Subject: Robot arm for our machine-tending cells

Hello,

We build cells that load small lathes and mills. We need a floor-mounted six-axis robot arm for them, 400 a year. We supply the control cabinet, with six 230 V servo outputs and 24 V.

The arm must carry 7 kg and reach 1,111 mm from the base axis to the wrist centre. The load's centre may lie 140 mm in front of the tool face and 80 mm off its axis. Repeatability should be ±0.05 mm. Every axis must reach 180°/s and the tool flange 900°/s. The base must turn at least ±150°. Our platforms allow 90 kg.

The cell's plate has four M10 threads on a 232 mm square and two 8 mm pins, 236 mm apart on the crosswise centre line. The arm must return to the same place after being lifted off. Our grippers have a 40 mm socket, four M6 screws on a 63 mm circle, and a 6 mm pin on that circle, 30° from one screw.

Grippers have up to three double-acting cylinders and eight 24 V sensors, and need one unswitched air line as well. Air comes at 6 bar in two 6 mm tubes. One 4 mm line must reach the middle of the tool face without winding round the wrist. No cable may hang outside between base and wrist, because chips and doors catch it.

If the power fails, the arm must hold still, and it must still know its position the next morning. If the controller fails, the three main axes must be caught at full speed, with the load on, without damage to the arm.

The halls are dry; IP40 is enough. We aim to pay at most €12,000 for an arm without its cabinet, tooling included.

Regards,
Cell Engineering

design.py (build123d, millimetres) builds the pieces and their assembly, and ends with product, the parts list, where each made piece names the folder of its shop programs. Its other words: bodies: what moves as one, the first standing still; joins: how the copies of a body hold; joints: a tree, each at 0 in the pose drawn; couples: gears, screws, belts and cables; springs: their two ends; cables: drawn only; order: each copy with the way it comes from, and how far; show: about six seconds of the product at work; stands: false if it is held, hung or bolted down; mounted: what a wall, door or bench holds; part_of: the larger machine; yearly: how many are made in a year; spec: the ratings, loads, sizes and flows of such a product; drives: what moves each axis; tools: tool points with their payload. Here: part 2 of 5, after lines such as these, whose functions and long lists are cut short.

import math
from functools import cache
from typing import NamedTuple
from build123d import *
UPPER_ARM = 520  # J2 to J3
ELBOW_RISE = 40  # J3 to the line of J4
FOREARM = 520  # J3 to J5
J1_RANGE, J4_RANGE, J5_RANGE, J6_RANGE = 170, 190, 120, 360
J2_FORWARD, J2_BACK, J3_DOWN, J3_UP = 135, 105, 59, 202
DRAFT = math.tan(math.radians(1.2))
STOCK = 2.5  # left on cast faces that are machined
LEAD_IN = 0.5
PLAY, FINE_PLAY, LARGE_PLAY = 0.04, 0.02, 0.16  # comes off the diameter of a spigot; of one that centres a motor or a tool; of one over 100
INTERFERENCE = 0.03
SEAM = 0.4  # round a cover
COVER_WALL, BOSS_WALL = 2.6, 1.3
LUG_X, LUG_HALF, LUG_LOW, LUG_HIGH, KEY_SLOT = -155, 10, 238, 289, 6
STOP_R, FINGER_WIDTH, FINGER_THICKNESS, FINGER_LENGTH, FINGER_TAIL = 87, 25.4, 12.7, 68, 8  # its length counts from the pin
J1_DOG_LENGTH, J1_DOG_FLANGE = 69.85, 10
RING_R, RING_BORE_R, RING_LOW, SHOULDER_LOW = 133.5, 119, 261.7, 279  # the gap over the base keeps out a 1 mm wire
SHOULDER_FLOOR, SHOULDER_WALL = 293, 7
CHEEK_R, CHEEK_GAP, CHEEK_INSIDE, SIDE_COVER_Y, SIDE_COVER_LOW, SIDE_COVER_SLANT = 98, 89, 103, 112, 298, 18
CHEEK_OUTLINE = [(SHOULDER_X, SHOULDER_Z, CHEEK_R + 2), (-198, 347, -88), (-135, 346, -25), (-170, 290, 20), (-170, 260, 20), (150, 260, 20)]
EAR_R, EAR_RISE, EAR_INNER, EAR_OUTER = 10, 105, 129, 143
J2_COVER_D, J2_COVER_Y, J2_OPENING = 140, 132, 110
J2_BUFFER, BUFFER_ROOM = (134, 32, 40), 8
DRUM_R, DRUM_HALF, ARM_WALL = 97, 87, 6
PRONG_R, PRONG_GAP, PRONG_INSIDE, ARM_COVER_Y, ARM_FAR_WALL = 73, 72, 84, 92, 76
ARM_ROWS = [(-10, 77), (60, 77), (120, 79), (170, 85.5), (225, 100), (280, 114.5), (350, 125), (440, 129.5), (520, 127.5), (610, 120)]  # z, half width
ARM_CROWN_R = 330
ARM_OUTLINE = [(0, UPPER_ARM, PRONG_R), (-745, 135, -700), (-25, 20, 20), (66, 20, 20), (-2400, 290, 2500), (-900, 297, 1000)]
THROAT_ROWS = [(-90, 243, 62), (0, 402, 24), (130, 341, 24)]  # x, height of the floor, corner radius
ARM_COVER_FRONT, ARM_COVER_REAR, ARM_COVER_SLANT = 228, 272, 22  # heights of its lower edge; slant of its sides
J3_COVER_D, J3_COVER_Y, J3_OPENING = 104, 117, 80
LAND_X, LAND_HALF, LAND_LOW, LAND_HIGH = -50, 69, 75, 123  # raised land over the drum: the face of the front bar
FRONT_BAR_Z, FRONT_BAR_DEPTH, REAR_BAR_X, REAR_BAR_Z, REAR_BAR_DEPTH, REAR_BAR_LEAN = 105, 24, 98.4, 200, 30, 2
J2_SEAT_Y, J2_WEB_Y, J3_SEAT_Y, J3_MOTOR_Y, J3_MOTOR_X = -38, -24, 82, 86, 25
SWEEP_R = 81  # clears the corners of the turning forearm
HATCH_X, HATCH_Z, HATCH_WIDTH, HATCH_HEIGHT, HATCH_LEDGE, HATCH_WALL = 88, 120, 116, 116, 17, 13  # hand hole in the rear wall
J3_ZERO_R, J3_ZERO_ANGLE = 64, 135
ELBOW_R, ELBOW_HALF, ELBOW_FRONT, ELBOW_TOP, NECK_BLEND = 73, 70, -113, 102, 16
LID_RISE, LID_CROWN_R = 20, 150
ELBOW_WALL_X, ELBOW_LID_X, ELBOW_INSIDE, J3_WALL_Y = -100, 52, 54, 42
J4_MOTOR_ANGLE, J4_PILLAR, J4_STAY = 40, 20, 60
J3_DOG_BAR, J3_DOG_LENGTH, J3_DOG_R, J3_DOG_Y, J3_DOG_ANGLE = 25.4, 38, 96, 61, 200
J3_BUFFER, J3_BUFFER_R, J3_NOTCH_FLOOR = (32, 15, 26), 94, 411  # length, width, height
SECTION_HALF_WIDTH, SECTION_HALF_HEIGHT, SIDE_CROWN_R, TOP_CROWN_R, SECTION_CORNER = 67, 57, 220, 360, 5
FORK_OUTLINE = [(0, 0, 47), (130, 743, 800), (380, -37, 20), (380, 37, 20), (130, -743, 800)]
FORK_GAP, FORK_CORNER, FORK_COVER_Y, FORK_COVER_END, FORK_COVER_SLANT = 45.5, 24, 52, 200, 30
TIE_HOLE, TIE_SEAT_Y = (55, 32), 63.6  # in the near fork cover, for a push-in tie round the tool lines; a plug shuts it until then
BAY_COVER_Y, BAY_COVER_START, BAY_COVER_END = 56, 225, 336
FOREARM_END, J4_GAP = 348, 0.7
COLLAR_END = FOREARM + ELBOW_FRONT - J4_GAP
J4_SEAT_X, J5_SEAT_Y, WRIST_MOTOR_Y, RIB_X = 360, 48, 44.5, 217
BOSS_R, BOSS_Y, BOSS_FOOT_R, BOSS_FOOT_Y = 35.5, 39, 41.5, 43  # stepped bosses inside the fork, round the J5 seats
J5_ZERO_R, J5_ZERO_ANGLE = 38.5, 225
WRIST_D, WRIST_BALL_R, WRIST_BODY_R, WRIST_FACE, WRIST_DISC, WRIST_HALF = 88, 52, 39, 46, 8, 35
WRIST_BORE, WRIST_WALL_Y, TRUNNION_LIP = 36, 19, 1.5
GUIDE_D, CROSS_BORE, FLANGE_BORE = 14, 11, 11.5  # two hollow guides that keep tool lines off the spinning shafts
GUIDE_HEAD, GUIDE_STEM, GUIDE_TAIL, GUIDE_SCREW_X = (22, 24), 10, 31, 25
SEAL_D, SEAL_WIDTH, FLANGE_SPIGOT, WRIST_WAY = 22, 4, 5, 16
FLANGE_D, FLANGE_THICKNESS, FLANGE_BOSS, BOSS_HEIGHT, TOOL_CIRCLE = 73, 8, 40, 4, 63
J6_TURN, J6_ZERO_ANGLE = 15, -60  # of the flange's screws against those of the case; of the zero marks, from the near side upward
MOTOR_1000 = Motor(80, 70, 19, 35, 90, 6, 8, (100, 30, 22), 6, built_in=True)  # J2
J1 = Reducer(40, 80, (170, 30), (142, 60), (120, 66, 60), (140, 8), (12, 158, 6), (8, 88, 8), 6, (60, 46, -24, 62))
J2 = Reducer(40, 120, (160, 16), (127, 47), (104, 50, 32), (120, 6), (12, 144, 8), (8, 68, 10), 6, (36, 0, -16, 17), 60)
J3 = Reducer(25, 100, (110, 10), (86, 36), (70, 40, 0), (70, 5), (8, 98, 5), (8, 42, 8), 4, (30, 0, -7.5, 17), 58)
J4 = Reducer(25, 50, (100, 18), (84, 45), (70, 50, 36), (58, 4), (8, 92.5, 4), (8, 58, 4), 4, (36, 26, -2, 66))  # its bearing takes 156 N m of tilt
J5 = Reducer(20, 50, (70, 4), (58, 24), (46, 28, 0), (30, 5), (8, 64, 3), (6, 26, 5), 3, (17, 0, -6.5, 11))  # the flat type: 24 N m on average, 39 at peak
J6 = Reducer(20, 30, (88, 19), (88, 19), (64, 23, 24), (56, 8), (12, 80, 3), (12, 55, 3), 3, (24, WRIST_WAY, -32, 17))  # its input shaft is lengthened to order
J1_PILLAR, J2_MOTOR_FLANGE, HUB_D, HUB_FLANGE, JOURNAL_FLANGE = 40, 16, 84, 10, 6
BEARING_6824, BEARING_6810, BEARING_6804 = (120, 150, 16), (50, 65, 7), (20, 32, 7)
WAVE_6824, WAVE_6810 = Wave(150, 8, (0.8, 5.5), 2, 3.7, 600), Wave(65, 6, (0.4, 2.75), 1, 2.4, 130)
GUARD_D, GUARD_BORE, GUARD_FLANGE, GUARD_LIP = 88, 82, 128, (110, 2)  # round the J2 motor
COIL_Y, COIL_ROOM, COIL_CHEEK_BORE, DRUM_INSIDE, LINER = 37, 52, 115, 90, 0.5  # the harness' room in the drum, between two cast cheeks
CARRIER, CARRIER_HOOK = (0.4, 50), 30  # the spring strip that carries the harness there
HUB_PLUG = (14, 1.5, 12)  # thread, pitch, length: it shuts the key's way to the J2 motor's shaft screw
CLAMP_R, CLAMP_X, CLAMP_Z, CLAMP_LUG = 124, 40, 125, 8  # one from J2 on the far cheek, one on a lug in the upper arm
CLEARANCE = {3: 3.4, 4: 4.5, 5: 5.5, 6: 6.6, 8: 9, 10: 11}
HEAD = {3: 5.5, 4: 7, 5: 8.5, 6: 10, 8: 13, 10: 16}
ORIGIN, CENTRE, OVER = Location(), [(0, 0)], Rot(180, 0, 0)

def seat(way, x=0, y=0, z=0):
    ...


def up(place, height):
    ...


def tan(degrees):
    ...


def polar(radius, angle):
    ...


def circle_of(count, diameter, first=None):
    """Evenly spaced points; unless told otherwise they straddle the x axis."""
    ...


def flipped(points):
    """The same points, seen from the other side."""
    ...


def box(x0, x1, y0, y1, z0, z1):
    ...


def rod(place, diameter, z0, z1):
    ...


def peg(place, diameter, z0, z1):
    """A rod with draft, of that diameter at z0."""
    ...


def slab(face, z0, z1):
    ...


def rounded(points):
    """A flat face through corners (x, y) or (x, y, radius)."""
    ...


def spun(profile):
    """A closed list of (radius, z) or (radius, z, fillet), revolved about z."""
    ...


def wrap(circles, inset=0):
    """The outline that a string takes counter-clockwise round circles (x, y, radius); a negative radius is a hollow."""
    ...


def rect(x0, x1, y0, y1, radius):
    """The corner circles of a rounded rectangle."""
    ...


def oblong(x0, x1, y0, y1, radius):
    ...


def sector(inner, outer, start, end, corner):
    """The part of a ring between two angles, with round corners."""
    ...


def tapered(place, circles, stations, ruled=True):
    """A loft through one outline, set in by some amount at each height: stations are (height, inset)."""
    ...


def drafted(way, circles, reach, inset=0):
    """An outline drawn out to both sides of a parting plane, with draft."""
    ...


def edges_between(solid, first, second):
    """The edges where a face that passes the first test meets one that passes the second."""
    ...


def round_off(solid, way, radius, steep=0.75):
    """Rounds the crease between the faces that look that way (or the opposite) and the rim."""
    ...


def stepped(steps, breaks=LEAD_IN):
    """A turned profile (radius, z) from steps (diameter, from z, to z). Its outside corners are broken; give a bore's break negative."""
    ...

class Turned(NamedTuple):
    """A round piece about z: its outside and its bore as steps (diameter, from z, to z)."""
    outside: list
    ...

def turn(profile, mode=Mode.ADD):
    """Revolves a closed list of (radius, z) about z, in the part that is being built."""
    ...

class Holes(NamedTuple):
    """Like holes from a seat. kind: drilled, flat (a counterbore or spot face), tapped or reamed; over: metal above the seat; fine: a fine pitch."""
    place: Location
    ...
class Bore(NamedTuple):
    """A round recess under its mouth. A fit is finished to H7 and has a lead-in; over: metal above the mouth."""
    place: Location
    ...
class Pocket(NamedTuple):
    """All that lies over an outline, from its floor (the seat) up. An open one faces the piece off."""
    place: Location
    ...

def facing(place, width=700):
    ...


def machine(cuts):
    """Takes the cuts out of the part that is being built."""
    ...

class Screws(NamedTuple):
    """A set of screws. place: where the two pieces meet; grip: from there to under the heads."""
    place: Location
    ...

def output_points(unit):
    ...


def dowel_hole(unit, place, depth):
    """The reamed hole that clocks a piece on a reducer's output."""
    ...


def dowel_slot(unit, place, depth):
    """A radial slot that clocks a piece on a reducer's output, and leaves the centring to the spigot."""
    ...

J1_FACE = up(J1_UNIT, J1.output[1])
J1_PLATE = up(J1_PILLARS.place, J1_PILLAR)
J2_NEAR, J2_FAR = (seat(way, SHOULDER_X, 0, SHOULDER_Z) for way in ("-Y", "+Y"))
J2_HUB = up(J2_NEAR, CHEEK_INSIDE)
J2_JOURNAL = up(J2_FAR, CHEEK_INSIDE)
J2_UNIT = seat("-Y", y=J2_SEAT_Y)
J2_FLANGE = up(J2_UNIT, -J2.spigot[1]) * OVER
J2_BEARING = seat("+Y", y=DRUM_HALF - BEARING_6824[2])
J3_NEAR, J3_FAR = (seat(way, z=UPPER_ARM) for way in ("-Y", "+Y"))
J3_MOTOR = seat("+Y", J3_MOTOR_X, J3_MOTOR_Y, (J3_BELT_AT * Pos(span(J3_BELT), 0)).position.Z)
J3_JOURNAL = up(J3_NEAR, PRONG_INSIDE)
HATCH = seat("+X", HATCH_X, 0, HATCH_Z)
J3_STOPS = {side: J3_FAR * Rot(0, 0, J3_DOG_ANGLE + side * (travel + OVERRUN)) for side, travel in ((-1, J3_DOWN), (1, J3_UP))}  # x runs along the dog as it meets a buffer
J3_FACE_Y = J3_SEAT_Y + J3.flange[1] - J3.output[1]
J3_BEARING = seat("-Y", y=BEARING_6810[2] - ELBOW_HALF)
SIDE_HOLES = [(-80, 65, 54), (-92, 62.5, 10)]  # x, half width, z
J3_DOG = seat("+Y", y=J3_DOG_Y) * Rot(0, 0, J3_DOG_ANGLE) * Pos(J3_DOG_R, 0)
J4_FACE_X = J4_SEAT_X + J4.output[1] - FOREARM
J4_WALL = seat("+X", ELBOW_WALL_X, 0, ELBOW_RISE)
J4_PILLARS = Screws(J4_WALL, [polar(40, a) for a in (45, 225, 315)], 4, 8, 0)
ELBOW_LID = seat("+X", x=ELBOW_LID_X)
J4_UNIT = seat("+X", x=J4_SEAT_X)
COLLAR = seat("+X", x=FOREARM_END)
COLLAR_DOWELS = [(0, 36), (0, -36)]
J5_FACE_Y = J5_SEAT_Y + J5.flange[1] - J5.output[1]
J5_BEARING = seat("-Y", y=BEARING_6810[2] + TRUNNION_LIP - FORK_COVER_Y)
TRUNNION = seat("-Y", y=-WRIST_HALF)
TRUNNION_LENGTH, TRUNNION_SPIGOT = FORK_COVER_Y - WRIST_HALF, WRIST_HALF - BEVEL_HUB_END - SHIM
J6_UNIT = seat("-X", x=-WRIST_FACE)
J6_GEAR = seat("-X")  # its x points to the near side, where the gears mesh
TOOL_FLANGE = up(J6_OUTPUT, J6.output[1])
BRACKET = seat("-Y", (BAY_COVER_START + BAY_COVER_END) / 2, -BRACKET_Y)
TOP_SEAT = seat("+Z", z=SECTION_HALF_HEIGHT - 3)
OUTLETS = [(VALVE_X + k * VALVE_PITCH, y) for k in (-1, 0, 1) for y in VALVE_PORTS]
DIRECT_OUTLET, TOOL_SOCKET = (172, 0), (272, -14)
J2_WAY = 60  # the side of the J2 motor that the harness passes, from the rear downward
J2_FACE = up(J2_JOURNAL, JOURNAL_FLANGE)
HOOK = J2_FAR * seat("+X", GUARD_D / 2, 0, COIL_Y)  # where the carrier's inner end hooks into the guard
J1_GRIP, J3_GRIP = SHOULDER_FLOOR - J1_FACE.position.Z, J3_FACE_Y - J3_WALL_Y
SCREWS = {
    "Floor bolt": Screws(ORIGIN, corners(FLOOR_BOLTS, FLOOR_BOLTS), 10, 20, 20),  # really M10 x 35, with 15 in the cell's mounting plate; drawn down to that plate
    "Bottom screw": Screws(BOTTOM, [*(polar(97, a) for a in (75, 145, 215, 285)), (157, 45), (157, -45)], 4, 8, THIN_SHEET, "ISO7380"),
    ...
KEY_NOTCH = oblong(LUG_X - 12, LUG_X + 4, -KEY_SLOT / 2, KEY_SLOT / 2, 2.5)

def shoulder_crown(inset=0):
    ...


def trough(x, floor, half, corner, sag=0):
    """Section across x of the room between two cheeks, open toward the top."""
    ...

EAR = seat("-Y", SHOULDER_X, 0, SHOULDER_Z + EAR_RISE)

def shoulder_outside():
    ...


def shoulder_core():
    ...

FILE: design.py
def journal(bearing, bore, flange, reach, play):
    """A hollow stub axle: its flange lies on z = 0 and its end reaches that far down. It slides through the bearing, with fitting paste, so no force goes through the balls."""
    inner, _, width = bearing
    return Turned([(inner - FINE_PLAY, -reach, width - reach), (inner + 4 - play, width - reach, 0), (flange, 0, JOURNAL_FLANGE)], [(bore, -reach, JOURNAL_FLANGE)])


J2_JOURNAL_SHAPE = journal(BEARING_6824, 112, 152, CHEEK_INSIDE - DRUM_HALF + BEARING_6824[2], LARGE_PLAY)
J3_JOURNAL_SHAPE = journal(BEARING_6810, 40, 76, PRONG_INSIDE - ELBOW_HALF + BEARING_6810[2], PLAY)
CHEEK_WALL = CHEEK_INSIDE - CHEEK_GAP
SHOULDER_CUTS = [
    Pocket(seat("-Z", z=RING_LOW), oblong(LUG_X - 20, -70, -25, 25, 10)),
    Pocket(seat("-Z", z=SHOULDER_LOW), (oblong(-190, 160, -160, 160, 12) - oblong(LUG_X - 2, -128, -LUG_HALF - 1, LUG_HALF + 1, 0.5)).face()),
    Pocket(SCREWS["J1 dog screw"].place, oblong(-FINGER_WIDTH / 2 - 4.2, FINGER_WIDTH / 2 + 4.2, -J1_DOG_LENGTH / 2 - 0.05, J1_DOG_LENGTH / 2 + 0.05, 4)),  # its ends take the blow
    SCREWS["J1 dog screw"].tapped(),
    Pocket(seat("-Z", z=RING_LOW + 12), KEY_NOTCH),
    Bore(seat("-Z", z=SHOULDER_LOW), J1.output[0], SHOULDER_FLOOR - SHOULDER_LOW - J1_GRIP, fit=True),
    Bore(J1_FACE * OVER, 45, J1_GRIP + STOCK + 1),
    SCREWS["Ring screw"].tapped(),
    Holes(J1_FACE * OVER, output_points(J1), CLEARANCE[8], J1_GRIP + STOCK, through=True),
    dowel_slot(J1, J1_FACE * OVER, J1_GRIP + STOCK),
    Bore(seat("+Z", z=SHOULDER_FLOOR), 106, 0, over=10),
    SCREWS["J1 sleeve screw"].tapped(J1_GRIP),
    SCREWS["Shoulder earth screw"].tapped(),
    Pocket(seat("+Y", y=SIDE_COVER_Y), oblong(-200, 160, -620, SEAM - SIDE_COVER_LOW, 10), 40),
    Bore(J2_JOURNAL, J2_JOURNAL_SHAPE.outside[2][0] + 3, 0, over=20),
    Bore(J2_JOURNAL, BEARING_6824[0] + 4, CHEEK_WALL + 1, fit=True),
    SCREWS["J2 journal screw"].tapped(CHEEK_WALL),
    SCREWS["Shoulder clip screw"].tapped(),
    SCREWS["Side cover screw"].tapped(),
    Bore(up(J2_NEAR, J2_COVER_Y), J2_COVER_D + 2 * SEAM, 0, over=20),
    Bore(J2_HUB, J2_OPENING, 0, over=30),
    Bore(J2_HUB, HUB_D, CHEEK_WALL + 1, fit=True),
    SCREWS["J2 hub screw"].tapped(CHEEK_WALL),
    SCREWS["J2 cover screw"].tapped(11),
    Holes(up(EAR, EAR_OUTER), CENTRE, 10, EAR_OUTER - EAR_INNER, "reamed", True),
    Holes(up(EAR, EAR_OUTER), [(0, -12)], 5, 4, "tapped", over=3),
]
SHOULDER_JIG = [SCREWS["Shoulder lid screw"].tapped(12)]


def make_shoulder():
    with BuildPart() as shoulder:
        add(shoulder_outside())
        add(shoulder_core(), mode=Mode.SUBTRACT)
        machine(SHOULDER_CUTS + SHOULDER_JIG)
    return shoulder.part


# ---- upper arm, parted at x = 0
@cache
def arm_crown(inset=0):
    """Both flanks: one flowing line up the arm, crowned from front to rear."""
    sections = []
    for x in (-125, 0, 125):
        near, far = (Edge.make_spline([Vector(x, k * (half - inset - x * x / 2 / ARM_CROWN_R), z) for z, half in ARM_ROWS]) for k in (-1, 1))
        sections.append(Wire([near, Edge.make_line(near @ 1, far @ 1), far, Edge.make_line(far @ 0, near @ 0)]))
    return Solid.make_loft(sections)


def arm_form(inset=0):
    return (arm_crown(inset) & seat("-Y") * slab(Face(wrap(ARM_OUTLINE, inset)), -150, 150)).solid()


def throat(floor_wall=0, prong_wall=0):
    return Solid.make_loft([trough(x, z - floor_wall * (2.2 if x < 0 else 1.5), PRONG_GAP + prong_wall + abs(x) * DRAFT, corner) for x, z, corner in THROAT_ROWS], True)


def elbow_at(angle):
    return Pos(0, 0, UPPER_ARM) * Rot(0, angle, 0)


def forearm_sweep(wall=0):
    """A scoop at each end of J3, in which the forearm turns. Sections along the J4 line: x, half width, depth, flare."""
    rows = [(-40, PRONG_GAP - 1, 55, 1.5), (ELBOW_FRONT + 10, PRONG_GAP - 1, SWEEP_R, 1.5), (ELBOW_FRONT + 2, SWEEP_R, SWEEP_R, 3), (-330, SWEEP_R, SWEEP_R, 3)]
    scoop = Solid.make_loft([seat("+X", x=x + wall) * wrap([(0, half - depth, half), (half + flare - 7, 60, 7), (7 - flare - half, 60, 7)], -wall) for x, half, depth, flare in rows], True)
    return [up(elbow_at(angle), ELBOW_RISE) * side * scoop for angle, side in ((-J3_DOWN - 8, ORIGIN), (J3_UP + 8, OVER))]


def buffer_notches():
    """Where the elbow's dog runs into the far prong: its path, and a seat for the buffer square to it."""
    inner, below = J3_DOG_R - J3_DOG_LENGTH / 2 - 2, drafted("+X", rect(-200, 200, 0, J3_NOTCH_FLOOR, 5), 150)
    notches = []
    for side, stop in J3_STOPS.items():
        path = sector(inner, 170, *sorted((13 * side, -70 * side)), 3)
        room = oblong(inner - 1.5, 170, *sorted((side * (J3_DOG_BAR / 2 + 1), side * (J3_DOG_BAR / 2 + J3_BUFFER[2]))), 2)
        notches.append((stop * (slab(path, 60, 100) + slab(room, 60, 100)) & throat(0, J3_BUFFER[1])) - below)
    return notches


def arm_cover_edge(drop=0):
    """Seen from the far side: all that lies above the cover's slanted lower edge."""
    slope = (ARM_COVER_REAR - ARM_COVER_FRONT) / 150
    return rounded([(x, -z, 12) for x, z in ((-110, ARM_COVER_FRONT - drop - 60 * slope), (-110, 630), (140, 630), (140, ARM_COVER_REAR - drop + 40 * slope))])


@cache
def upper_arm_outside():
    cover_seat = ARM_COVER_Y + STOCK + 100 * DRAFT
    with BuildPart() as arm:
        add(round_off(arm_form(), "+Y", 5))
        add(rod(seat("-Y"), 2 * DRUM_R, -100, 100) & drafted("+X", rect(-DRUM_HALF - STOCK - 2, DRUM_HALF + STOCK + 2, -120, 120, 5), 110))
        add(tapered(seat("-X"), rect(-LAND_HALF, LAND_HALF, LAND_LOW, LAND_HIGH, 4), [(-LAND_X - 15, -2), (-LAND_X, 0)]))
        add([throat(), *forearm_sweep(), *buffer_notches()], mode=Mode.SUBTRACT)
        add(seat("+Y") * slab(arm_cover_edge(-STOCK), 60, 150) - drafted("+X", rect(-200, cover_seat, 0, 700, 5), 150), mode=Mode.SUBTRACT)
    return arm.part

J2_SHOULDER = BEARING_6824[1] - 2 * WAVE_6824.strip[1] - 1
J2_ZERO, J3_ZERO = seat("-Y", y=-76, z=EAR_RISE), [polar(J3_ZERO_R, -J3_ZERO_ANGLE)]
HATCH_OUTLINE = rect(-HATCH_WIDTH / 2, HATCH_WIDTH / 2, -HATCH_HEIGHT / 2, HATCH_HEIGHT / 2, 8)


@cache
def upper_arm_core():
    housing, web, bearing = J2.flange[0] / 2 + 1 - STOCK, J2.spigot[0] / 2 - STOCK, J2_SHOULDER / 2 - STOCK
    near_cheek, far_wall, cheek_r = COIL_Y - COIL_ROOM / 2, COIL_Y + COIL_ROOM / 2, COIL_CHEEK_BORE / 2
    cheek_back, bar = DRUM_HALF - BEARING_6824[2] - 3 + STOCK, J2_BUFFER[1] / 2 + 6
    with BuildPart() as core:
        add(arm_form(ARM_WALL))
        add([throat(ARM_WALL, PRONG_INSIDE + STOCK - PRONG_GAP), box(-150, 150, ARM_FAR_WALL, 200, ARM_COVER_FRONT - 15, 700)], mode=Mode.SUBTRACT)
        add(rod(seat("-Y"), 2 * DRUM_INSIDE - 2, -J2_WEB_Y, 150), mode=Mode.SUBTRACT)
        add(rod(seat("+Y"), 2 * DRUM_R + 2, far_wall, 150), mode=Mode.SUBTRACT)
        add([*forearm_sweep(ARM_WALL), rod(J2_ZERO, 24, -18, 10), HATCH * box(-110, 110, -HATCH_HEIGHT / 2 - 3, HATCH_HEIGHT / 2 + 3, -HATCH_WALL, 20)], mode=Mode.SUBTRACT)
        add(box(LAND_X, LAND_X + FRONT_BAR_DEPTH, -110, 110, LAND_LOW, LAND_HIGH), mode=Mode.SUBTRACT)  # the bars of the J2 stop run from flank to flank
        add(box(REAR_BAR_X - REAR_BAR_DEPTH, 110, -110, 110, REAR_BAR_Z - bar, REAR_BAR_Z + bar), mode=Mode.SUBTRACT)
        add(seat("+Y", CLAMP_X, 0, CLAMP_Z) * slab(oblong(-CLAMP_LUG, 0, -14, 14, 3), near_cheek, 110), mode=Mode.SUBTRACT)
        add(rod(J3_NEAR, J3_COVER_D + 10, J3_COVER_Y - 9, 160), mode=Mode.SUBTRACT)  # seat of the round cover
        add(seat("+Y") * spun([(0, -140), (housing, -140), (housing, J2_SEAT_Y - STOCK), (web, J2_SEAT_Y - STOCK), (web, J2_WEB_Y), (DRUM_INSIDE, J2_WEB_Y, 5),
                               (DRUM_INSIDE, far_wall, 3), (cheek_r, far_wall, 2), (cheek_r, cheek_back), (bearing, cheek_back), (bearing, 140), (0, 140)]))
        add(seat("+Y") * spun([(cheek_r, near_cheek - ARM_WALL), (DRUM_INSIDE + 1, near_cheek - ARM_WALL), (DRUM_INSIDE + 1, near_cheek), (cheek_r, near_cheek, 2)]), mode=Mode.SUBTRACT)
        add([rod(J3_NEAR, J3_OPENING - 2 * STOCK, PRONG_INSIDE + 6, 170), rod(J3_NEAR, BEARING_6810[0] - 1, 0, PRONG_INSIDE + 10), rod(J3_FAR, J3.body[0] - 2 * STOCK, -10, 170)])
        low, high = J3_MOTOR.position.Z - 38, J3_MOTOR.position.Z + 37
        add(drafted("+X", rect(60, 170, low, high, 5), 60) & box(J3_MOTOR_X - 34, J3_MOTOR_X + 34, 0, 200, 0, 700))  # window for the J3 motor
        opening = rect(HATCH_LEDGE - HATCH_WIDTH / 2, HATCH_WIDTH / 2 - HATCH_LEDGE, HATCH_LEDGE - HATCH_HEIGHT / 2, HATCH_HEIGHT / 2 - HATCH_LEDGE, 15)
        add(tapered(HATCH, opening, [(-HATCH_WALL - 2, 0), (30, 45 * DRAFT)]))
        add(drafted("+X", rect(-155, 125, -150, 700, 5), 150) - rod(seat("-Y"), 200, 120, 200), mode=Mode.INTERSECT)
    return core.part


PRONG_WALL = PRONG_INSIDE - PRONG_GAP
UPPER_ARM_CUTS = [
    Pocket(seat("+Y", y=ARM_COVER_Y), arm_cover_edge(SEAM), 40),
    Bore(seat("+Y", y=DRUM_HALF), 2 * DRUM_R + 8, 0, over=10),
    Bore(seat("+Y", y=DRUM_HALF), BEARING_6824[1], BEARING_6824[2] + WAVE_6824.fitted, fit=True),
    Bore(J2_BEARING, J2_SHOULDER, 3),
    Holes(up(J3_FAR, ARM_COVER_Y), J3_ZERO, 6, ARM_COVER_Y - PRONG_GAP, "reamed", True),
    Bore(up(J3_FAR, J3_SEAT_Y), J3.flange[0] + 2, 0, over=15),
    Bore(up(J3_FAR, J3_SEAT_Y), J3.body[0], J3_SEAT_Y - PRONG_GAP + 1, fit=True),
    SCREWS["J3 case screw"].tapped(J3_SEAT_Y - PRONG_GAP),
    Pocket(J3_MOTOR, oblong(-51, 51, -40, 40, 10)),
    SCREWS["J3 plate screw"].tapped(J3_MOTOR_Y - ARM_FAR_WALL),
    SCREWS["Arm cover screw"].tapped(),
    Bore(seat("-Y", y=-DRUM_HALF), 2 * DRUM_R + 8, 0, over=10),
    Bore(J2_UNIT, J2.flange[0] + 2, 0, over=60),
    Bore(J2_UNIT, J2.spigot[0], J2_WEB_Y - J2_SEAT_Y + 1, fit=True),
    SCREWS["J2 case screw"].tapped(J2_WEB_Y - J2_SEAT_Y),
    Bore(up(J3_NEAR, J3_COVER_Y), J3_COVER_D + 2 * SEAM, 0, over=20),
    Bore(J3_JOURNAL, J3_OPENING, 0, over=40),
    Bore(J3_JOURNAL, BEARING_6810[0] + 4, PRONG_WALL + 1, fit=True),
    SCREWS["J3 journal screw"].tapped(PRONG_WALL),
    SCREWS["J3 cover screw"].tapped(9),
    Holes(J2_ZERO, CENTRE, 14, 0, "flat", over=6),
    Holes(J2_ZERO, CENTRE, 10, 11, "reamed"),  # takes the pin that the shoulder's ear guides
    Pocket(HATCH, Face(wrap(HATCH_OUTLINE, -1))),
    SCREWS["Hatch screw"].tapped(),
    SCREWS["Harness clip screw"].tapped(CLAMP_LUG),
]


def make_upper_arm():
    with BuildPart() as arm:
        add(upper_arm_outside())
        add(upper_arm_core(), mode=Mode.SUBTRACT)
        machine(UPPER_ARM_CUTS)
    return arm.part


# ---- the section that elbow, collar and forearm share: four crowned sides
def section(wider=0, lower=0, higher=0):
    y, low, high = SECTION_HALF_WIDTH + wider, -SECTION_HALF_HEIGHT - lower, SECTION_HALF_HEIGHT + higher
    with BuildSketch() as sketch:
        Rectangle(200, 200)
        for centre, radius in (((y - SIDE_CROWN_R, 0), SIDE_CROWN_R), ((SIDE_CROWN_R - y, 0), SIDE_CROWN_R), ((0, high - TOP_CROWN_R), TOP_CROWN_R), ((0, low + TOP_CROWN_R), TOP_CROWN_R)):
            with Locations(Location((*centre, 0), (0, 0, 37))):
                Circle(radius, mode=Mode.INTERSECT)
        fillet(sketch.vertices(), SECTION_CORNER)
    return sketch.face()


# ---- elbow housing, parted at x = 0
def neck_blend(y, radius):
    """Section of the fillet between the neck's underside and the drum."""
    z = ELBOW_RISE - SECTION_HALF_HEIGHT + y * y / 2 / TOP_CROWN_R - radius
    centre = Vector(-math.sqrt((ELBOW_R + radius - 0.3) ** 2 - z * z), z)
    arc = Edge.make_tangent_arc(centre + Vector(0, radius), (1, 0, 0), centre - centre.normalized() * radius)
    return seat("-Y", y=y) * Wire([arc, *Wire.make_polygon([arc @ 1, (8 - ELBOW_R, 0), arc @ 0], False).edges()])


@cache
def elbow_outside():
    front, rise = ELBOW_FRONT - STOCK, ELBOW_TOP - ELBOW_RISE - SECTION_HALF_HEIGHT
    grows, rear = -ELBOW_FRONT * DRAFT, ELBOW_LID_X + STOCK
    stations = [(front, section()), (0, section(grows, grows, rise)), (rear, section(grows - rear * DRAFT, 0, rise - 12))]
    with BuildPart() as elbow:
        add(Solid.make_loft([seat("+X", x, 0, ELBOW_RISE) * face.outer_wire() for x, face in stations], True))
        add(rod(seat("-Y"), 2 * ELBOW_R, -80, 80) & drafted("+X", rect(-ELBOW_HALF - STOCK - 1.5, ELBOW_HALF + STOCK + 1.5, -90, 90, 5), 80))
        add(Solid.make_loft([neck_blend(y, radius) for y, radius in ((-58, 4), (0, NECK_BLEND), (58, 4))]))
        add(box(rear, 100, -100, 100, -100, 120), mode=Mode.SUBTRACT)
    return elbow.part


@cache
def elbow_core():
    low, high = ELBOW_RISE - 50, ELBOW_RISE + 49
    with BuildPart() as core:
        add(seat("+X") * slab(oblong(-ELBOW_INSIDE, ELBOW_INSIDE, low, high, 8), ELBOW_WALL_X + STOCK, 5))
        add(tapered(seat("+X"), rect(-ELBOW_INSIDE, ELBOW_INSIDE, -36, high, 12), [(-45, 0), (0, 0), (95, 95 * DRAFT)]))
        add(seat("+Y") * spun([(0, -ELBOW_INSIDE + 2), (ELBOW_R - 8, -ELBOW_INSIDE + 2, 6), (ELBOW_R - 8, ELBOW_INSIDE - 2, 6), (0, ELBOW_INSIDE - 2)]) & box(-80, ELBOW_LID_X - 7, -80, 80, -80, 80))
        add([box(38, 100, -60, 60, high - 7, 120), J3_DOG * slab(oblong(-19, 22, -11, 11, 8), -22, 0)], mode=Mode.SUBTRACT)  # a ledge for the lid, and a boss for the dog's screws
        add(rod(seat("+Y"), 100, J3_WALL_Y - STOCK, 80), mode=Mode.SUBTRACT)  # boss for the J3 output
        add(peg(seat("-X", z=ELBOW_RISE), 41, -ELBOW_WALL_X - 10, 150))
        add(rod(seat("-Y"), BEARING_6810[1] - 5 - 2 * STOCK, 40, 110))
        add(rod(seat("+Y"), J3.output[0] - 2 * STOCK, J3_FACE_Y + STOCK, 110))
        add(drafted("+X", rect(-102, 102, -90, 120, 5), 160), mode=Mode.INTERSECT)
    return core.part


LIFTING_SEATS = [seat(way, x, side * y, z) for way, side, holes in (("-Y", -1, SIDE_HOLES), ("+Y", 1, SIDE_HOLES[:1])) for x, y, z in holes]
ZERO_SLOT = oblong(-9, 9, -2.5, 2.5, 2.4)
ELBOW_EARTH = [tuple(SCREWS["Elbow earth screw"].within(J4_WALL).place.position)[:2]]
ELBOW_CUTS = [
    facing(seat("-X", x=ELBOW_FRONT)),
    Bore(seat("-X", ELBOW_FRONT, 0, ELBOW_RISE), J4.output[0], J4_FACE_X - ELBOW_FRONT, fit=True),
    Bore(seat("-X", J4_FACE_X, 0, ELBOW_RISE), 46, 14),
    Holes(seat("-X", J4_FACE_X, 0, ELBOW_RISE), output_points(J4), CLEARANCE[4], 13, through=True),
    dowel_hole(J4, seat("+X", J4_FACE_X, 0, ELBOW_RISE) * OVER, 13),
    Holes(seat("+X", ELBOW_FRONT, 0, ELBOW_RISE) * OVER, flipped(J4_PILLARS.points + ELBOW_EARTH), 4, 16, "tapped", True),
    facing(ELBOW_LID),
    Holes(J4_WALL, output_points(J4) + J4_PILLARS.points, 11, 0, "flat", over=5),
    Holes(J4_WALL, ELBOW_EARTH, 16, 0, "flat", over=5),
    SCREWS["Elbow lid screw"].tapped(),
    Pocket(up(ELBOW_LID, -0.5), oblong(-7, 7, -60, -40, 3.2)),  # clears the lid's gate mark, and takes a blade to lift it
    facing(seat("+Y", y=ELBOW_HALF)),
    Bore(seat("+Y", y=J3_FACE_Y + 3), J3.body[0] + 3, 0, over=20),
    Bore(seat("+Y", y=J3_FACE_Y + 3), J3.output[0], 3, fit=True),
    Holes(seat("+Y", y=J3_FACE_Y), output_points(J3), CLEARANCE[8], 13, through=True),
    dowel_hole(J3, seat("+Y", y=J3_FACE_Y), 13),
    Holes(seat("+Y", y=ELBOW_HALF), J3_ZERO, 6, 8, "reamed"),
    Pocket(J3_DOG, oblong(-J3_DOG_LENGTH / 2 - 3.4, J3_DOG_LENGTH, -J3_DOG_BAR / 2 - 0.05, J3_DOG_BAR / 2 + 0.05, 3.2)),  # its sides take the blow
    SCREWS["J3 dog screw"].tapped(),
    facing(seat("-Y", y=-ELBOW_HALF)),
    Bore(seat("-Y", y=-ELBOW_HALF), BEARING_6810[1], BEARING_6810[2] + WAVE_6810.fitted, fit=True),
    Bore(J3_BEARING, BEARING_6810[1] - 5, 12),
    Holes(seat("-Y", y=J3_WALL_Y), output_points(J3), 17, 0, "flat", over=5),
    *(Holes(place, CENTRE, 17, 0, "flat", over=8) for place in LIFTING_SEATS),
    *(Holes(place, CENTRE, 8, abs(place.position.Y) - ELBOW_INSIDE + 1, "tapped", True) for place in LIFTING_SEATS),
    Pocket(seat("-Z", ELBOW_FRONT, 0, ELBOW_RISE - SECTION_HALF_HEIGHT + 2), ZERO_SLOT),
]


def make_elbow_housing():
    with BuildPart() as elbow:
        add(elbow_outside())
        add(elbow_core(), mode=Mode.SUBTRACT)
        machine(ELBOW_CUTS)
    return elbow.part


# ---- collar that turns with the forearm and hides the J4 unit, parted at y = 0
@cache
def collar_outside():
    ends = drafted("-Y", rect(FOREARM_END - STOCK - 1.5, COLLAR_END + STOCK + 1.5, -80, 80, 5), 80)
    return (seat("+X") * slab(section(), FOREARM_END - 10, COLLAR_END + 10) & ends).solid()


@cache
def collar_core():
    room = J4_UNIT * spun([(0, STOCK), (J4.flange[0] / 2 + 2, STOCK, 3), (J4.flange[0] / 2 + 2, 100), (0, 100)])
    return (room & drafted("-Y", rect(FOREARM_END, COLLAR_END + 45, -80, 80, 5), 80)).solid()


COLLAR_FLOOR = J4_SEAT_X - FOREARM_END
COLLAR_CUTS = [
    facing(seat("+X", x=COLLAR_END)),
    Bore(J4_UNIT, J4.flange[0] + 2, 0, over=10),
    Bore(J4_UNIT, J4.spigot[0], J4.spigot[1] + 0.5, fit=True),
    Bore(up(J4_UNIT, -J4.spigot[1] - 0.5), J4.shaft[1] - 0.5, COLLAR_FLOOR),
    SCREWS["J4 case screw"].tapped(COLLAR_FLOOR + 4),
    SCREWS["Collar screw"].sunk(COLLAR_END - FOREARM_END - SCREWS["Collar screw"].grip),
    SCREWS["Collar screw"].clear()._replace(depth=SCREWS["Collar screw"].grip + 4),
    Holes(J4_UNIT, COLLAR_DOWELS, 5, COLLAR_FLOOR + 4, "reamed", True),
    facing(COLLAR * OVER),
    SCREWS["J4 sleeve screw"].tapped(COLLAR_FLOOR - J4.spigot[1] - 0.5),
    Pocket(seat("-Z", COLLAR_END, 0, 2 - SECTION_HALF_HEIGHT), ZERO_SLOT),
]


def make_collar():
    with BuildPart() as collar:
        add(collar_outside())
        add(collar_core(), mode=Mode.SUBTRACT)
        machine(COLLAR_CUTS)
    return collar.part


# ---- forearm with the wrist fork, parted at y = 0
def side_crown(inset=0):
    near, far = (rod(seat("+X", y=k * (SIDE_CROWN_R - SECTION_HALF_WIDTH)) * Rot(0, 0, 90), 2 * (SIDE_CROWN_R - inset), -80, 420) for k in (1, -1))
    return near & far


def top_drop(y):
    return y * y / 2 / TOP_CROWN_R


@cache
def forearm_form():
    rim = tapered(seat("-Y"), FORK_OUTLINE, [(y, top_drop(y)) for y in (-72, 0, 72)], False)
    return round_off((rim & side_crown()).solid(), "+Y", SECTION_CORNER)


def wrist_sweep(wall=0):
    """The room that the wrist takes between its two ends of travel."""
    r = FORK_GAP + wall
    slot = oblong(-150, r, -r, r, FORK_CORNER + wall)
    half = Rot(0, J5_RANGE - 90, 0) * slab(slot, -90, 150) & box(-100, 200, -80, 80, 0, 100)
    return half + OVER * half


@cache
def forearm_outside():
    with BuildPart() as forearm:
        add(forearm_form())
        add(drafted("-Y", rect(-100, FOREARM_END + STOCK + 1.5, -80, 80, 5), 80), mode=Mode.INTERSECT)
        for way in ("-Y", "+Y"):
            for y, x0, x1 in ((FORK_COVER_Y, -80, FORK_COVER_END), (BAY_COVER_Y, BAY_COVER_START, BAY_COVER_END)):
                add(tapered(seat(way), rect(x0, x1, -80, 80, 5), [(y + STOCK, STOCK + 0.5), (80, STOCK - 0.5)]), mode=Mode.SUBTRACT)
    return forearm.part


MOTOR_WINDOW, BAY_WINDOW = rect(81, 184, -27, 27, 6), rect(BAY_COVER_START + 11, BAY_COVER_END - 11, -41, 41, 6)


@cache
def forearm_core():
    with BuildPart() as core:
        add(seat("+X") * slab(oblong(-38, 38, -48, 48, 10), 40, FORK_COVER_END + 8))
        add(wrist_sweep(7), mode=Mode.SUBTRACT)
        add(seat("+X") * slab(oblong(-46, 46, -48, 48, 14), RIB_X, BAY_COVER_END - 1))
        add([rod(COLLAR * Pos(p), 18, -23, 0) for p in SCREWS["Collar screw"].points], mode=Mode.SUBTRACT)
        add(seat("+X") * slab(oblong(-30, 30, -9, 44, 14), FORK_COVER_END, BAY_COVER_START))  # cable way through the rib
        add([drafted("-Y", MOTOR_WINDOW, 85), drafted("-Y", BAY_WINDOW, 85)])
        add(rod(COLLAR, 54, -25, 40) & drafted("-Y", rect(300, FOREARM_END + 32, -50, 50, 5), 50))
    return core.part


@cache
def fork_core():
    with BuildPart() as core:
        add(wrist_sweep() & drafted("-Y", rect(-70, 150, -80, 80, 30), 60))
        add([rod(seat(way), 2 * r, y, 60) for way in ("-Y", "+Y") for r, y in ((BOSS_R, BOSS_Y), (BOSS_FOOT_R, BOSS_FOOT_Y))], mode=Mode.SUBTRACT)
        add([peg(seat(way), J5.body[0] - 2 * STOCK, 30, 85) for way in ("-Y", "+Y")])
    return core.part


def forearm_side(way, side, plate):
    """What is cut alike on both sides."""
    return [
        Pocket(up(seat(way), FORK_COVER_Y), oblong(-70, FORK_COVER_END, -75, 75, 10)),
        Pocket(up(seat(way), BAY_COVER_Y), oblong(BAY_COVER_START, BAY_COVER_END, -75, 75, 10)),
        Pocket(SCREWS[plate].place, oblong(-26, 26, -38, 38, 6)),
        SCREWS[plate].tapped(WRIST_MOTOR_Y - 36),
        SCREWS[f"{side} fork cover screw"].tapped(),
        SCREWS[f"{side} bay cover screw"].tapped(),
    ]


J5_ZERO = [polar(J5_ZERO_R, J5_ZERO_ANGLE)]
FOREARM_CUTS = [
    *forearm_side("+Y", "Far", "J5 plate screw"),
    Bore(seat("+Y", y=J5_SEAT_Y), J5.flange[0] + 1, 0, over=10),
    Bore(seat("+Y", y=J5_SEAT_Y), J5.body[0], J5_SEAT_Y - BOSS_Y + 8, fit=True),
    SCREWS["J5 case screw"].tapped(J5_SEAT_Y - BOSS_Y),
    *forearm_side("-Y", "Near", "J6 plate screw"),
    Bore(seat("-Y", y=-FORK_COVER_Y), BEARING_6810[1], TRUNNION_LIP + BEARING_6810[2] + WAVE_6810.fitted, fit=True),
    Bore(J5_BEARING, BEARING_6810[1] - 5, 9),
    Holes(seat("-Y", y=-FORK_COVER_Y), J5_ZERO, 4, FORK_COVER_Y - BOSS_FOOT_Y, "reamed", True),
    Pocket(BRACKET, oblong(-43, 43, -41, 49.5, 6)),
    SCREWS["Bracket screw"].tapped(),
    facing(COLLAR),
    SCREWS["Collar screw"].tapped(),
    Holes(COLLAR, COLLAR_DOWELS, 5.02, 13, "reamed", True),
    Holes(TOP_SEAT, OUTLETS, 13, 0, "flat", over=5),
    Holes(TOP_SEAT, OUTLETS, 8, 9, "tapped", True, fine=0.75),
    Holes(TOP_SEAT, [TOOL_SOCKET, DIRECT_OUTLET], 20, 0, "flat", over=5),
    Holes(TOP_SEAT, [TOOL_SOCKET, DIRECT_OUTLET], 12, 7, "tapped", True, fine=1),
]
CLIP_SEAT = seat("-Z", 196, 0, -SECTION_HALF_HEIGHT)  # for the user's hose clip
CLIP_PEG = Holes(CLIP_SEAT * Pos(0, 44, -top_drop(44)), CENTRE, 2.5, 2, over=0.5)  # keeps that clip from turning
FOREARM_JIG = [Holes(CLIP_SEAT, CENTRE, 5, 10, "tapped", True), CLIP_PEG, *(SCREWS[f"Forearm {name} screw"].tapped(9) for name in ("bracket", "earth"))]


def make_forearm():
    with BuildPart() as forearm:
        add(forearm_outside())
        add([forearm_core(), fork_core()], mode=Mode.SUBTRACT)
        machine(FOREARM_CUTS + FOREARM_JIG)
    return forearm.part


# ================================================================ moulded covers
class Cover(NamedTuple):
    """A shell that is drawn off its seat. form(inset): its outside, or at one wall's inset its inside."""
    form: object
    screws: Screws
    openings: tuple = ()  # (x, y, diameter) on the seat

    def pins(self, diameter, start):
        """Cones round the screws that widen away from the seat."""
        return [peg(self.screws.place * Pos(*p, start + 50) * OVER, diameter + 100 * DRAFT, 0, 50) for p in self.screws.points]

    def above_seat(self, inset):
        return self.form(inset) & self.screws.place * box(-900, 900, -900, 900, 0, 60)

    def room(self):
        """All that the mould's core leaves free: the inside between the bosses, and the holes."""
        size, place, grip = self.screws.size, self.screws.place, self.screws.grip
        with BuildPart() as room:
            add(self.above_seat(COVER_WALL))
            add(self.pins(HEAD[size] + 1 + 2 * BOSS_WALL, -1), mode=Mode.SUBTRACT)
            add([rod(place * Pos(p), CLEARANCE[size], 0, grip) for p in self.screws.points])
            for x, y, d in self.openings:
                add(peg(place * Pos(x, y), d + 25 * DRAFT, 0, 30) & self.form(0))
        return room.part


@cache
def j2_cover_form(inset):
    return (shoulder_crown(inset) & peg(J2_NEAR, J2_COVER_D - 2 * inset, J2_COVER_Y - 1, 150)).solid()


@cache
def j3_cover_form(inset):
    return (arm_crown(inset) & peg(J3_NEAR, J3_COVER_D - 2 * inset, J3_COVER_Y - 1, 135)).solid()


@cache
def side_cover_form(inset):
    low = SIDE_COVER_LOW + 8
    edge = [(-59, low, 8), (58, low, 8), (82, 620, 8), (-200, 620, 8), (-200, 440, 8), (-182, 294, -115)]
    flush = inset + SIDE_COVER_Y * DRAFT
    sides = tapered(seat("-Y"), CHEEK_OUTLINE, [(-y, flush + (y - SIDE_COVER_Y) * tan(SIDE_COVER_SLANT)) for y in (SIDE_COVER_Y - 1, 147)])
    return (shoulder_crown(inset) & sides & tapered(seat("-Y"), edge, [(2 - SIDE_COVER_Y, inset), (-150, inset + 40 * DRAFT)])).solid()


@cache
def arm_cover_form(inset):
    sides = tapered(seat("-Y"), ARM_OUTLINE, [(-y, inset + (y - ARM_COVER_Y) * tan(ARM_COVER_SLANT)) for y in (55, 131)])
    lower_edge = Solid.make_loft([up(seat("+Y"), y) * arm_cover_edge(-inset - (y - ARM_COVER_Y) * DRAFT).outer_wire() for y in (ARM_COVER_Y - 1, 140)])
    form = (sides & arm_crown(inset) & box(-200, 200, 0, 200, 190, 700)).solid()
    crease = edges_between(form, lambda face: face.normal_at().Y > 0.8, lambda face: face.normal_at().Y < 0.8 and face.center().Z > 191)
    return (form.fillet(10 - inset, crease) & lower_edge).solid()


@cache
def elbow_lid_form(inset):
    sides = tapered(ELBOW_LID, rect(-66, 66, -45, 85, 10), [(-15, inset - 1.5), (25, inset + 2.5)])
    crown = rod(seat("+Y", ELBOW_LID_X + LID_RISE - LID_CROWN_R, 0, 20) * Rot(0, 0, 180), 2 * (LID_CROWN_R - inset), -80, 80)
    return round_off((sides & crown).solid(), "+X", 5 - inset)


def forearm_cover_form(way, start, end, shear, inset):
    """The forearm's side between two seams; sheared, it has a slanted nose."""
    rim = Solid.make_loft([up(seat(way), y) * Pos((y - FORK_COVER_Y) * shear, 0) * wrap(FORK_OUTLINE, inset + top_drop(y)) for y in (40, 55, 70)])
    seams = tapered(seat(way), rect(start + SEAM, end - SEAM, -80, 80, 5), [(FORK_COVER_Y - 1, inset), (70, inset + 19 * DRAFT)])
    return (round_off((rim & side_crown(inset)).solid(), way, SECTION_CORNER - inset) & seams).solid()


@cache
def far_fork_cover_form(inset):
    return forearm_cover_form("+Y", -80, FORK_COVER_END, tan(FORK_COVER_SLANT), inset)


@cache
def near_fork_cover_form(inset):
    dimple = up(seat("-Y"), SECTION_HALF_WIDTH - inset) * spun([(0, -1.8), (GUIDE_D / 2, -1.8), (GUIDE_D, 0.6), (0, 0.6)])
    form = forearm_cover_form("-Y", -80, FORK_COVER_END, tan(FORK_COVER_SLANT), inset)
    sink = peg(seat("-Y", TIE_HOLE[0], -SECTION_HALF_WIDTH - 1, TIE_HOLE[1]) * OVER, 7, 0, SECTION_HALF_WIDTH + 1 - TIE_SEAT_Y)
    return form if inset else (form - dimple - sink).solid()


@cache
def bay_cover_form(inset):
    return forearm_cover_form("-Y", BAY_COVER_START, BAY_COVER_END, 0, inset)


J2_COVER = Cover(j2_cover_form, SCREWS["J2 cover screw"])
J3_COVER = Cover(j3_cover_form, SCREWS["J3 cover screw"])
SIDE_COVER = Cover(side_cover_form, SCREWS["Side cover screw"])
ARM_COVER = Cover(arm_cover_form, SCREWS["Arm cover screw"])
ELBOW_COVER = Cover(elbow_lid_form, SCREWS["Elbow lid screw"])
FAR_FORK_COVER = Cover(far_fork_cover_form, SCREWS["Far fork cover screw"])
NEAR_FORK_COVER = Cover(near_fork_cover_form, SCREWS["Near fork cover screw"], ((0, 0, GUIDE_D + 0.8), (*TIE_HOLE, 3)))
BAY_COVER = Cover(bay_cover_form, SCREWS["Near bay cover screw"])


def moulded(cover):
    """The shell, with a sunk boss for each screw."""
    with BuildPart() as shell:
        add(cover.above_seat(0))
        add(cover.room(), mode=Mode.SUBTRACT)
        add(cover.pins(HEAD[cover.screws.size] + 1, cover.screws.grip), mode=Mode.SUBTRACT)
    return shell.part


def make_j2_cover():
    return moulded(J2_COVER)


def make_j3_cover():
    return moulded(J3_COVER)


def make_side_cover():
    return moulded(SIDE_COVER)


def make_arm_cover():
    return moulded(ARM_COVER)


def make_elbow_lid():
    return moulded(ELBOW_COVER)


def make_near_fork_cover():
    return moulded(NEAR_FORK_COVER)


def make_far_fork_cover():
    return moulded(FAR_FORK_COVER)


def make_bay_cover():
    return moulded(BAY_COVER)


# ================================================================ turned pieces
def turned(shape, cuts=()):
    with BuildPart() as piece:
        turn(shape.profile())
        machine(cuts)
    return piece.part


RING = Turned([(2 * RING_R, RING_LOW, SHOULDER_LOW)], [(2 * RING_BORE_R, RING_LOW, SHOULDER_LOW)])
RING_CUTS = [
    SCREWS["Ring screw"].sunk(SHOULDER_LOW - RING_LOW - SCREWS["Ring screw"].grip),
    SCREWS["Ring screw"].clear()._replace(kind="flat", depth=SCREWS["Ring screw"].grip + 0.5),
    Pocket(seat("-Z", z=SHOULDER_LOW + 0.5), oblong(LUG_X, -127.4, -LUG_HALF - 2.5, LUG_HALF + 2.5, 3.2)),  # clears the zero lug
]


def make_ring():
    return turned(RING, RING_CUTS)


HUB_SPIGOT = SCREWS["J2 output screw"].grip - HUB_FLANGE
HUB = Turned([(J2.output[2] - PLAY, -HUB_SPIGOT - 3, -HUB_SPIGOT), (HUB_D - PLAY, -HUB_SPIGOT, 0), (J2_OPENING - 2, 0, HUB_FLANGE)],
             [(0, -HUB_SPIGOT - 3, -8), (40, -8, HUB_FLANGE)])
HUB_FLOOR = Pos(0, 0, HUB.bore[1][1])
HUB_CUTS = [*(SCREWS[name].within(J2_HUB).clear() for name in ("J2 hub screw", "J2 output screw")), dowel_hole(J2, Pos(0, 0, HUB_FLANGE), HUB_SPIGOT + HUB_FLANGE),
            Holes(HUB_FLOOR, CENTRE, HUB_PLUG[0], HUB.bore[0][2] - HUB.bore[0][1], "tapped", True, fine=HUB_PLUG[1])]


def make_j2_hub():
    return turned(HUB, HUB_CUTS)


O_RING_CORD, O_RING_GROOVE = 2.5, (J2.spigot[0] - 4, 2.3, 5.7)  # 20 % squeeze

MOTOR_FLANGE = Turned([(J2.spigot[0] - LARGE_PLAY, 0, O_RING_GROOVE[1]), O_RING_GROOVE, (J2.spigot[0] - LARGE_PLAY, O_RING_GROOVE[2], J2_MOTOR_FLANGE)],
                      [(MOTOR_1000.pilot, 0, J2_MOTOR_FLANGE)], 0.3)  # one bore centres both the reducer and the motor
MOTOR_FLANGE_CUTS = [
    SCREWS["J2 flange screw"].within(J2_FLANGE).sunk(J2_MOTOR_FLANGE - SCREWS["J2 flange screw"].grip),
    SCREWS["J2 flange screw"].within(J2_FLANGE).clear(),
    SCREWS["J2 motor screw"].within(J2_FLANGE).tapped(J2_MOTOR_FLANGE),
]


def make_j2_motor_flange():
    return turned(MOTOR_FLANGE, MOTOR_FLANGE_CUTS)


J2_JOURNAL_CUTS = [SCREWS["J2 journal screw"].within(J2_JOURNAL).clear(), SCREWS["J2 guard screw"].within(J2_JOURNAL).tapped()]
J3_JOURNAL_CUTS = [SCREWS["J3 journal screw"].within(J3_JOURNAL).clear(), SCREWS["Arm earth screw"].within(J3_JOURNAL).tapped()]


def make_j2_journal():
    return turned(J2_JOURNAL_SHAPE, J2_JOURNAL_CUTS)


def make_j3_journal():
    return turned(J3_JOURNAL_SHAPE, J3_JOURNAL_CUTS)


def sleeve(diameter, bore, length, flange, screws):
    """Lines a hollow shaft, so that the harness rubs on nothing that spins."""
    return Turned([(diameter, -length, 0), (flange, 0, screws.grip)], [(bore, -length, screws.grip)]), [screws.within(screws.place).clear()]


J1_SLEEVE = sleeve(J1.shaft[1] - 2, 38, SHOULDER_FLOOR - J1_PLATE.position.Z - 2, 68, SCREWS["J1 sleeve screw"])
J4_SLEEVE = sleeve(J4.shaft[1] - 1, 22, FOREARM + ELBOW_WALL_X + J4_PILLAR - FOREARM_END - 2, 44, SCREWS["J4 sleeve screw"])
LIP_FACE = COIL_Y - COIL_ROOM / 2 - J2_FACE.position.Y  # the guard's lip carries the near cheek on inward, and hides the motor's socket from the coil
GUARD_END, GUARD_TOP = LIP_FACE - GUARD_LIP[1], SCREWS["J2 guard screw"].grip
GUARD_SHAPE = Turned([(GUARD_LIP[0], GUARD_END, LIP_FACE), (GUARD_D, LIP_FACE, 0), (GUARD_FLANGE, 0, GUARD_TOP)], [(GUARD_BORE, GUARD_END, GUARD_TOP)])
GUARD_CUTS = [
    SCREWS["J2 guard screw"].within(J2_FACE).clear(),
    Pocket(Pos(0, 0, -0.5), sector(GUARD_D / 2 + 0.5, GUARD_FLANGE / 2 + 8, J2_WAY - 42, J2_WAY + 42, 4)),  # the harness passes the flange
    Pocket(Pos(0, 0, LIP_FACE + 0.5) * OVER, sector(GUARD_D / 2 + 0.5, GUARD_LIP[0] / 2 + 8, -J2_WAY - 36, 36 - J2_WAY, 4)),  # and the lip, when the guard is drawn
    Pocket(J2_FACE.inverse() * up(HOOK, -3.5), oblong(0, 3.8, -CARRIER_HOOK / 2 - 2, CARRIER_HOOK / 2 + 2, 1.6)),
]


def make_j1_sleeve():
    return turned(*J1_SLEEVE)


def make_j4_sleeve():
    return turned(*J4_SLEEVE)


def make_j2_guard():
    return turned(GUARD_SHAPE, GUARD_CUTS)


def trunnion_bore():
    """A sliding seat for a 6804 bearing at each end, and a shoulder for their outer rings."""
    (_, outer, width), start, end = BEARING_6804, -TRUNNION_SPIGOT, TRUNNION_LENGTH
    return [(outer, start, start + width), (outer - 3, start + width, end - width), (outer, end - width, end)]


LIP_AT = TRUNNION_LENGTH - TRUNNION_LIP
TRUNNION_SHAPE = Turned([(WRIST_BORE - PLAY, -TRUNNION_SPIGOT, 0), (BEARING_6810[0] + INTERFERENCE / 3, 0, LIP_AT), (BEARING_6810[0] + 4, LIP_AT, TRUNNION_LENGTH)], trunnion_bore(), 0.3)
TRUNNION_CUTS = [SCREWS["Trunnion screw"].within(TRUNNION).clear()]


def make_trunnion():
    return turned(TRUNNION_SHAPE, TRUNNION_CUTS)


# Between the inner rings of the 6804 bearings, as long as the trunnion's shoulder within 0.04: the second bearing and the mitre gear are pressed home on it
SPACER_ENDS, SPACER_PLAY = trunnion_bore()[1][1:], 0.1
SHAFT_SPACER = Turned([(BEARING_6804[0] + 3, *SPACER_ENDS)], [(BEARING_6804[0] + SPACER_PLAY, *SPACER_ENDS)], 0.3)


def make_shaft_spacer():
    return turned(SHAFT_SPACER)


BOSS_TOP = FLANGE_THICKNESS + BOSS_HEIGHT
TOOL_FLANGE_SHAPE = Turned([(J6.output[2] - PLAY, -FLANGE_SPIGOT, 0), (FLANGE_D, 0, FLANGE_THICKNESS), (FLANGE_BOSS - FINE_PLAY, FLANGE_THICKNESS, BOSS_TOP)],
                           [(WRIST_WAY, -FLANGE_SPIGOT, BOSS_TOP - SEAL_WIDTH), (SEAL_D, BOSS_TOP - SEAL_WIDTH, BOSS_TOP)])
TOOL_FACE = Pos(0, 0, FLANGE_THICKNESS)
TOOL_FLANGE_CUTS = [
    SCREWS["Tool flange screw"].within(TOOL_FLANGE).sunk(FLANGE_THICKNESS - SCREWS["Tool flange screw"].grip),
    SCREWS["Tool flange screw"].within(TOOL_FLANGE).clear(),
    dowel_hole(J6, TOOL_FACE, FLANGE_THICKNESS),
    Holes(TOOL_FACE, circle_of(4, TOOL_CIRCLE, 45 - J6_TURN), 6, FLANGE_THICKNESS, "tapped", True),
    Holes(TOOL_FACE, [polar(TOOL_CIRCLE / 2, 90)], 6, FLANGE_THICKNESS, "reamed", True),
    Pocket(Pos(0, 0, -0.5) * Rot(0, 0, J6_ZERO_ANGLE - J6_TURN), oblong(FLANGE_D / 2 - 3, FLANGE_D / 2 + 6, -2.5, 2.5, 2.4), BOSS_TOP),  # for the zeroing key
]


def make_tool_flange():
    return turned(TOOL_FLANGE_SHAPE, TOOL_FLANGE_CUTS)


# ---- the way for tool lines, in along the J5 axis and out along the J6 axis. The cross guide's stem stands in a reamed hole of the wrist housing. The flange guide
# passes through its head, which pins and clocks it, into a reamed bore on the J6 axis; one screw holds both. With that screw out they slide off, and free the J5 output screws.
# A lip seal runs on a hardened and ground track at the end of each, and shuts the mitre gears' grease room
GUIDE_SHAFT, HEAD_HALF, STEM_END, NECK_END = GUIDE_D - FINE_PLAY, GUIDE_HEAD[1] / 2, 0.5 - J5_FACE_Y, 0.05 - WRIST_WALL_Y
CROSS_END, FLANGE_END = SECTION_HALF_WIDTH - 2, WRIST_FACE + J6.output[1] + BOSS_TOP
CROSS_GUIDE = Turned([(GUIDE_STEM - FINE_PLAY, STEM_END, NECK_END), (GUIDE_D, NECK_END, -HEAD_HALF), (GUIDE_HEAD[0], -HEAD_HALF, HEAD_HALF), (GUIDE_SHAFT, HEAD_HALF, CROSS_END)], [(0, STEM_END, CROSS_END)])
CROSS_WAY = Holes(Pos(0, 0, CROSS_END), CENTRE, CROSS_BORE, CROSS_END - 2)
CROSS_GUIDE_CUTS = [Holes(seat("-X", x=-GUIDE_HEAD[0] / 2), CENTRE, GUIDE_D, GUIDE_HEAD[0], "reamed", True)]
FLANGE_GUIDE = Turned([(GUIDE_SHAFT, -GUIDE_TAIL, FLANGE_END)], [(0, -GUIDE_TAIL, FLANGE_END)])
FLANGE_WAY = Holes(Pos(0, 0, FLANGE_END), CENTRE, FLANGE_BORE, FLANGE_END + 2)
FLANGE_GUIDE_CUTS = [Holes(seat("+X", x=GUIDE_D / 2), CENTRE, CROSS_BORE, GUIDE_D / 2), SCREWS["Guide screw"].within(J6_GEAR).tapped(GUIDE_D)]


def make_cross_guide():
    return turned(CROSS_GUIDE, [CROSS_WAY, *CROSS_GUIDE_CUTS])


def make_flange_guide():
    return turned(FLANGE_GUIDE, [FLANGE_WAY, *FLANGE_GUIDE_CUTS])


# ---- wrist housing: turned about the J6 axis with a ball end, then milled
WRIST_BACK = WRIST_DISC - WRIST_FACE
WRIST_OUTSIDE = [polar(WRIST_BALL_R, -50), (WRIST_BALL_R, 0), (WRIST_BALL_R, -WRIST_BACK - 8), (WRIST_D / 2, -WRIST_BACK), (WRIST_D / 2, WRIST_FACE - LEAD_IN), (WRIST_D / 2 - LEAD_IN, WRIST_FACE)]
WRIST_SEAT = WRIST_FACE - J6.spigot[1] - 0.5
WRIST_INSIDE = [(0, 9), (WRIST_BORE / 2 + 1, 9), *stepped([(WRIST_BORE + 2, 9, WRIST_SEAT), (J6.spigot[0], WRIST_SEAT, WRIST_FACE)], -LEAD_IN)[2:]]
WRIST_ROUND = (oblong(WRIST_BACK, 75, -70, 70, 6) - Face(wrap([(0, 0, WRIST_BODY_R), (-60, WRIST_BODY_R - 5, 5), (-60, 5 - WRIST_BODY_R, 5)]))).face()
GREASE_PORT = seat("-Z", -14, 0, -WRIST_BODY_R)


def wrist_side(way):
    """What is cut alike from both sides: the cheek, the outline to past the middle, and room for the foot of the fork's boss."""
    corners_at_disc = WRIST_ROUND.vertices().filter_by(lambda v: abs(abs(v.Y) - WRIST_BODY_R) + abs(v.X - WRIST_BACK) < 0.1)
    return [
        Pocket(up(seat(way), WRIST_HALF), oblong(WRIST_BACK, 60, -55, 55, 10)),
        Pocket(up(seat(way), -1), WRIST_ROUND.fillet_2d(6, corners_at_disc), 60),
        Bore(up(seat(way), BOSS_FOOT_Y - 1.5), 2 * BOSS_FOOT_R + 3, 0, over=10),
    ]


WRIST_CUTS = [
    *wrist_side("-Y"),
    Bore(TRUNNION, WRIST_BORE, WRIST_HALF + WRIST_WALL_Y, fit=True),
    Holes(seat("-Y", y=WRIST_WALL_Y), CENTRE, GUIDE_STEM, J5_FACE_Y - WRIST_WALL_Y + 2, "reamed"),  # the cross guide's seat, in one set-up with the trunnion's
    SCREWS["Trunnion screw"].tapped(),
    Holes(TRUNNION, J5_ZERO, 4, 6, "reamed"),
    *wrist_side("+Y"),
    Bore(seat("+Y", y=J5_FACE_Y + 3), J5.body[0] + 2, 0, over=15),
    Bore(seat("+Y", y=J5_FACE_Y + 3), J5.output[0], 3, fit=True),
    Holes(seat("+Y", y=J5_FACE_Y), output_points(J5), CLEARANCE[J5.output_holes[2]], J5_FACE_Y - WRIST_WALL_Y, through=True),
    dowel_hole(J5, seat("+Y", y=J5_FACE_Y), J5_FACE_Y - WRIST_WALL_Y),
    SCREWS["Guide screw"].sunk(12),
    SCREWS["Guide screw"].clear()._replace(depth=SCREWS["Guide screw"].grip + 1),
]
GUIDE_SEAT = Holes(J6_UNIT, CENTRE, GUIDE_D, WRIST_FACE + GUIDE_TAIL + 1, "reamed")  # in one chucking with the seat of the J6 unit
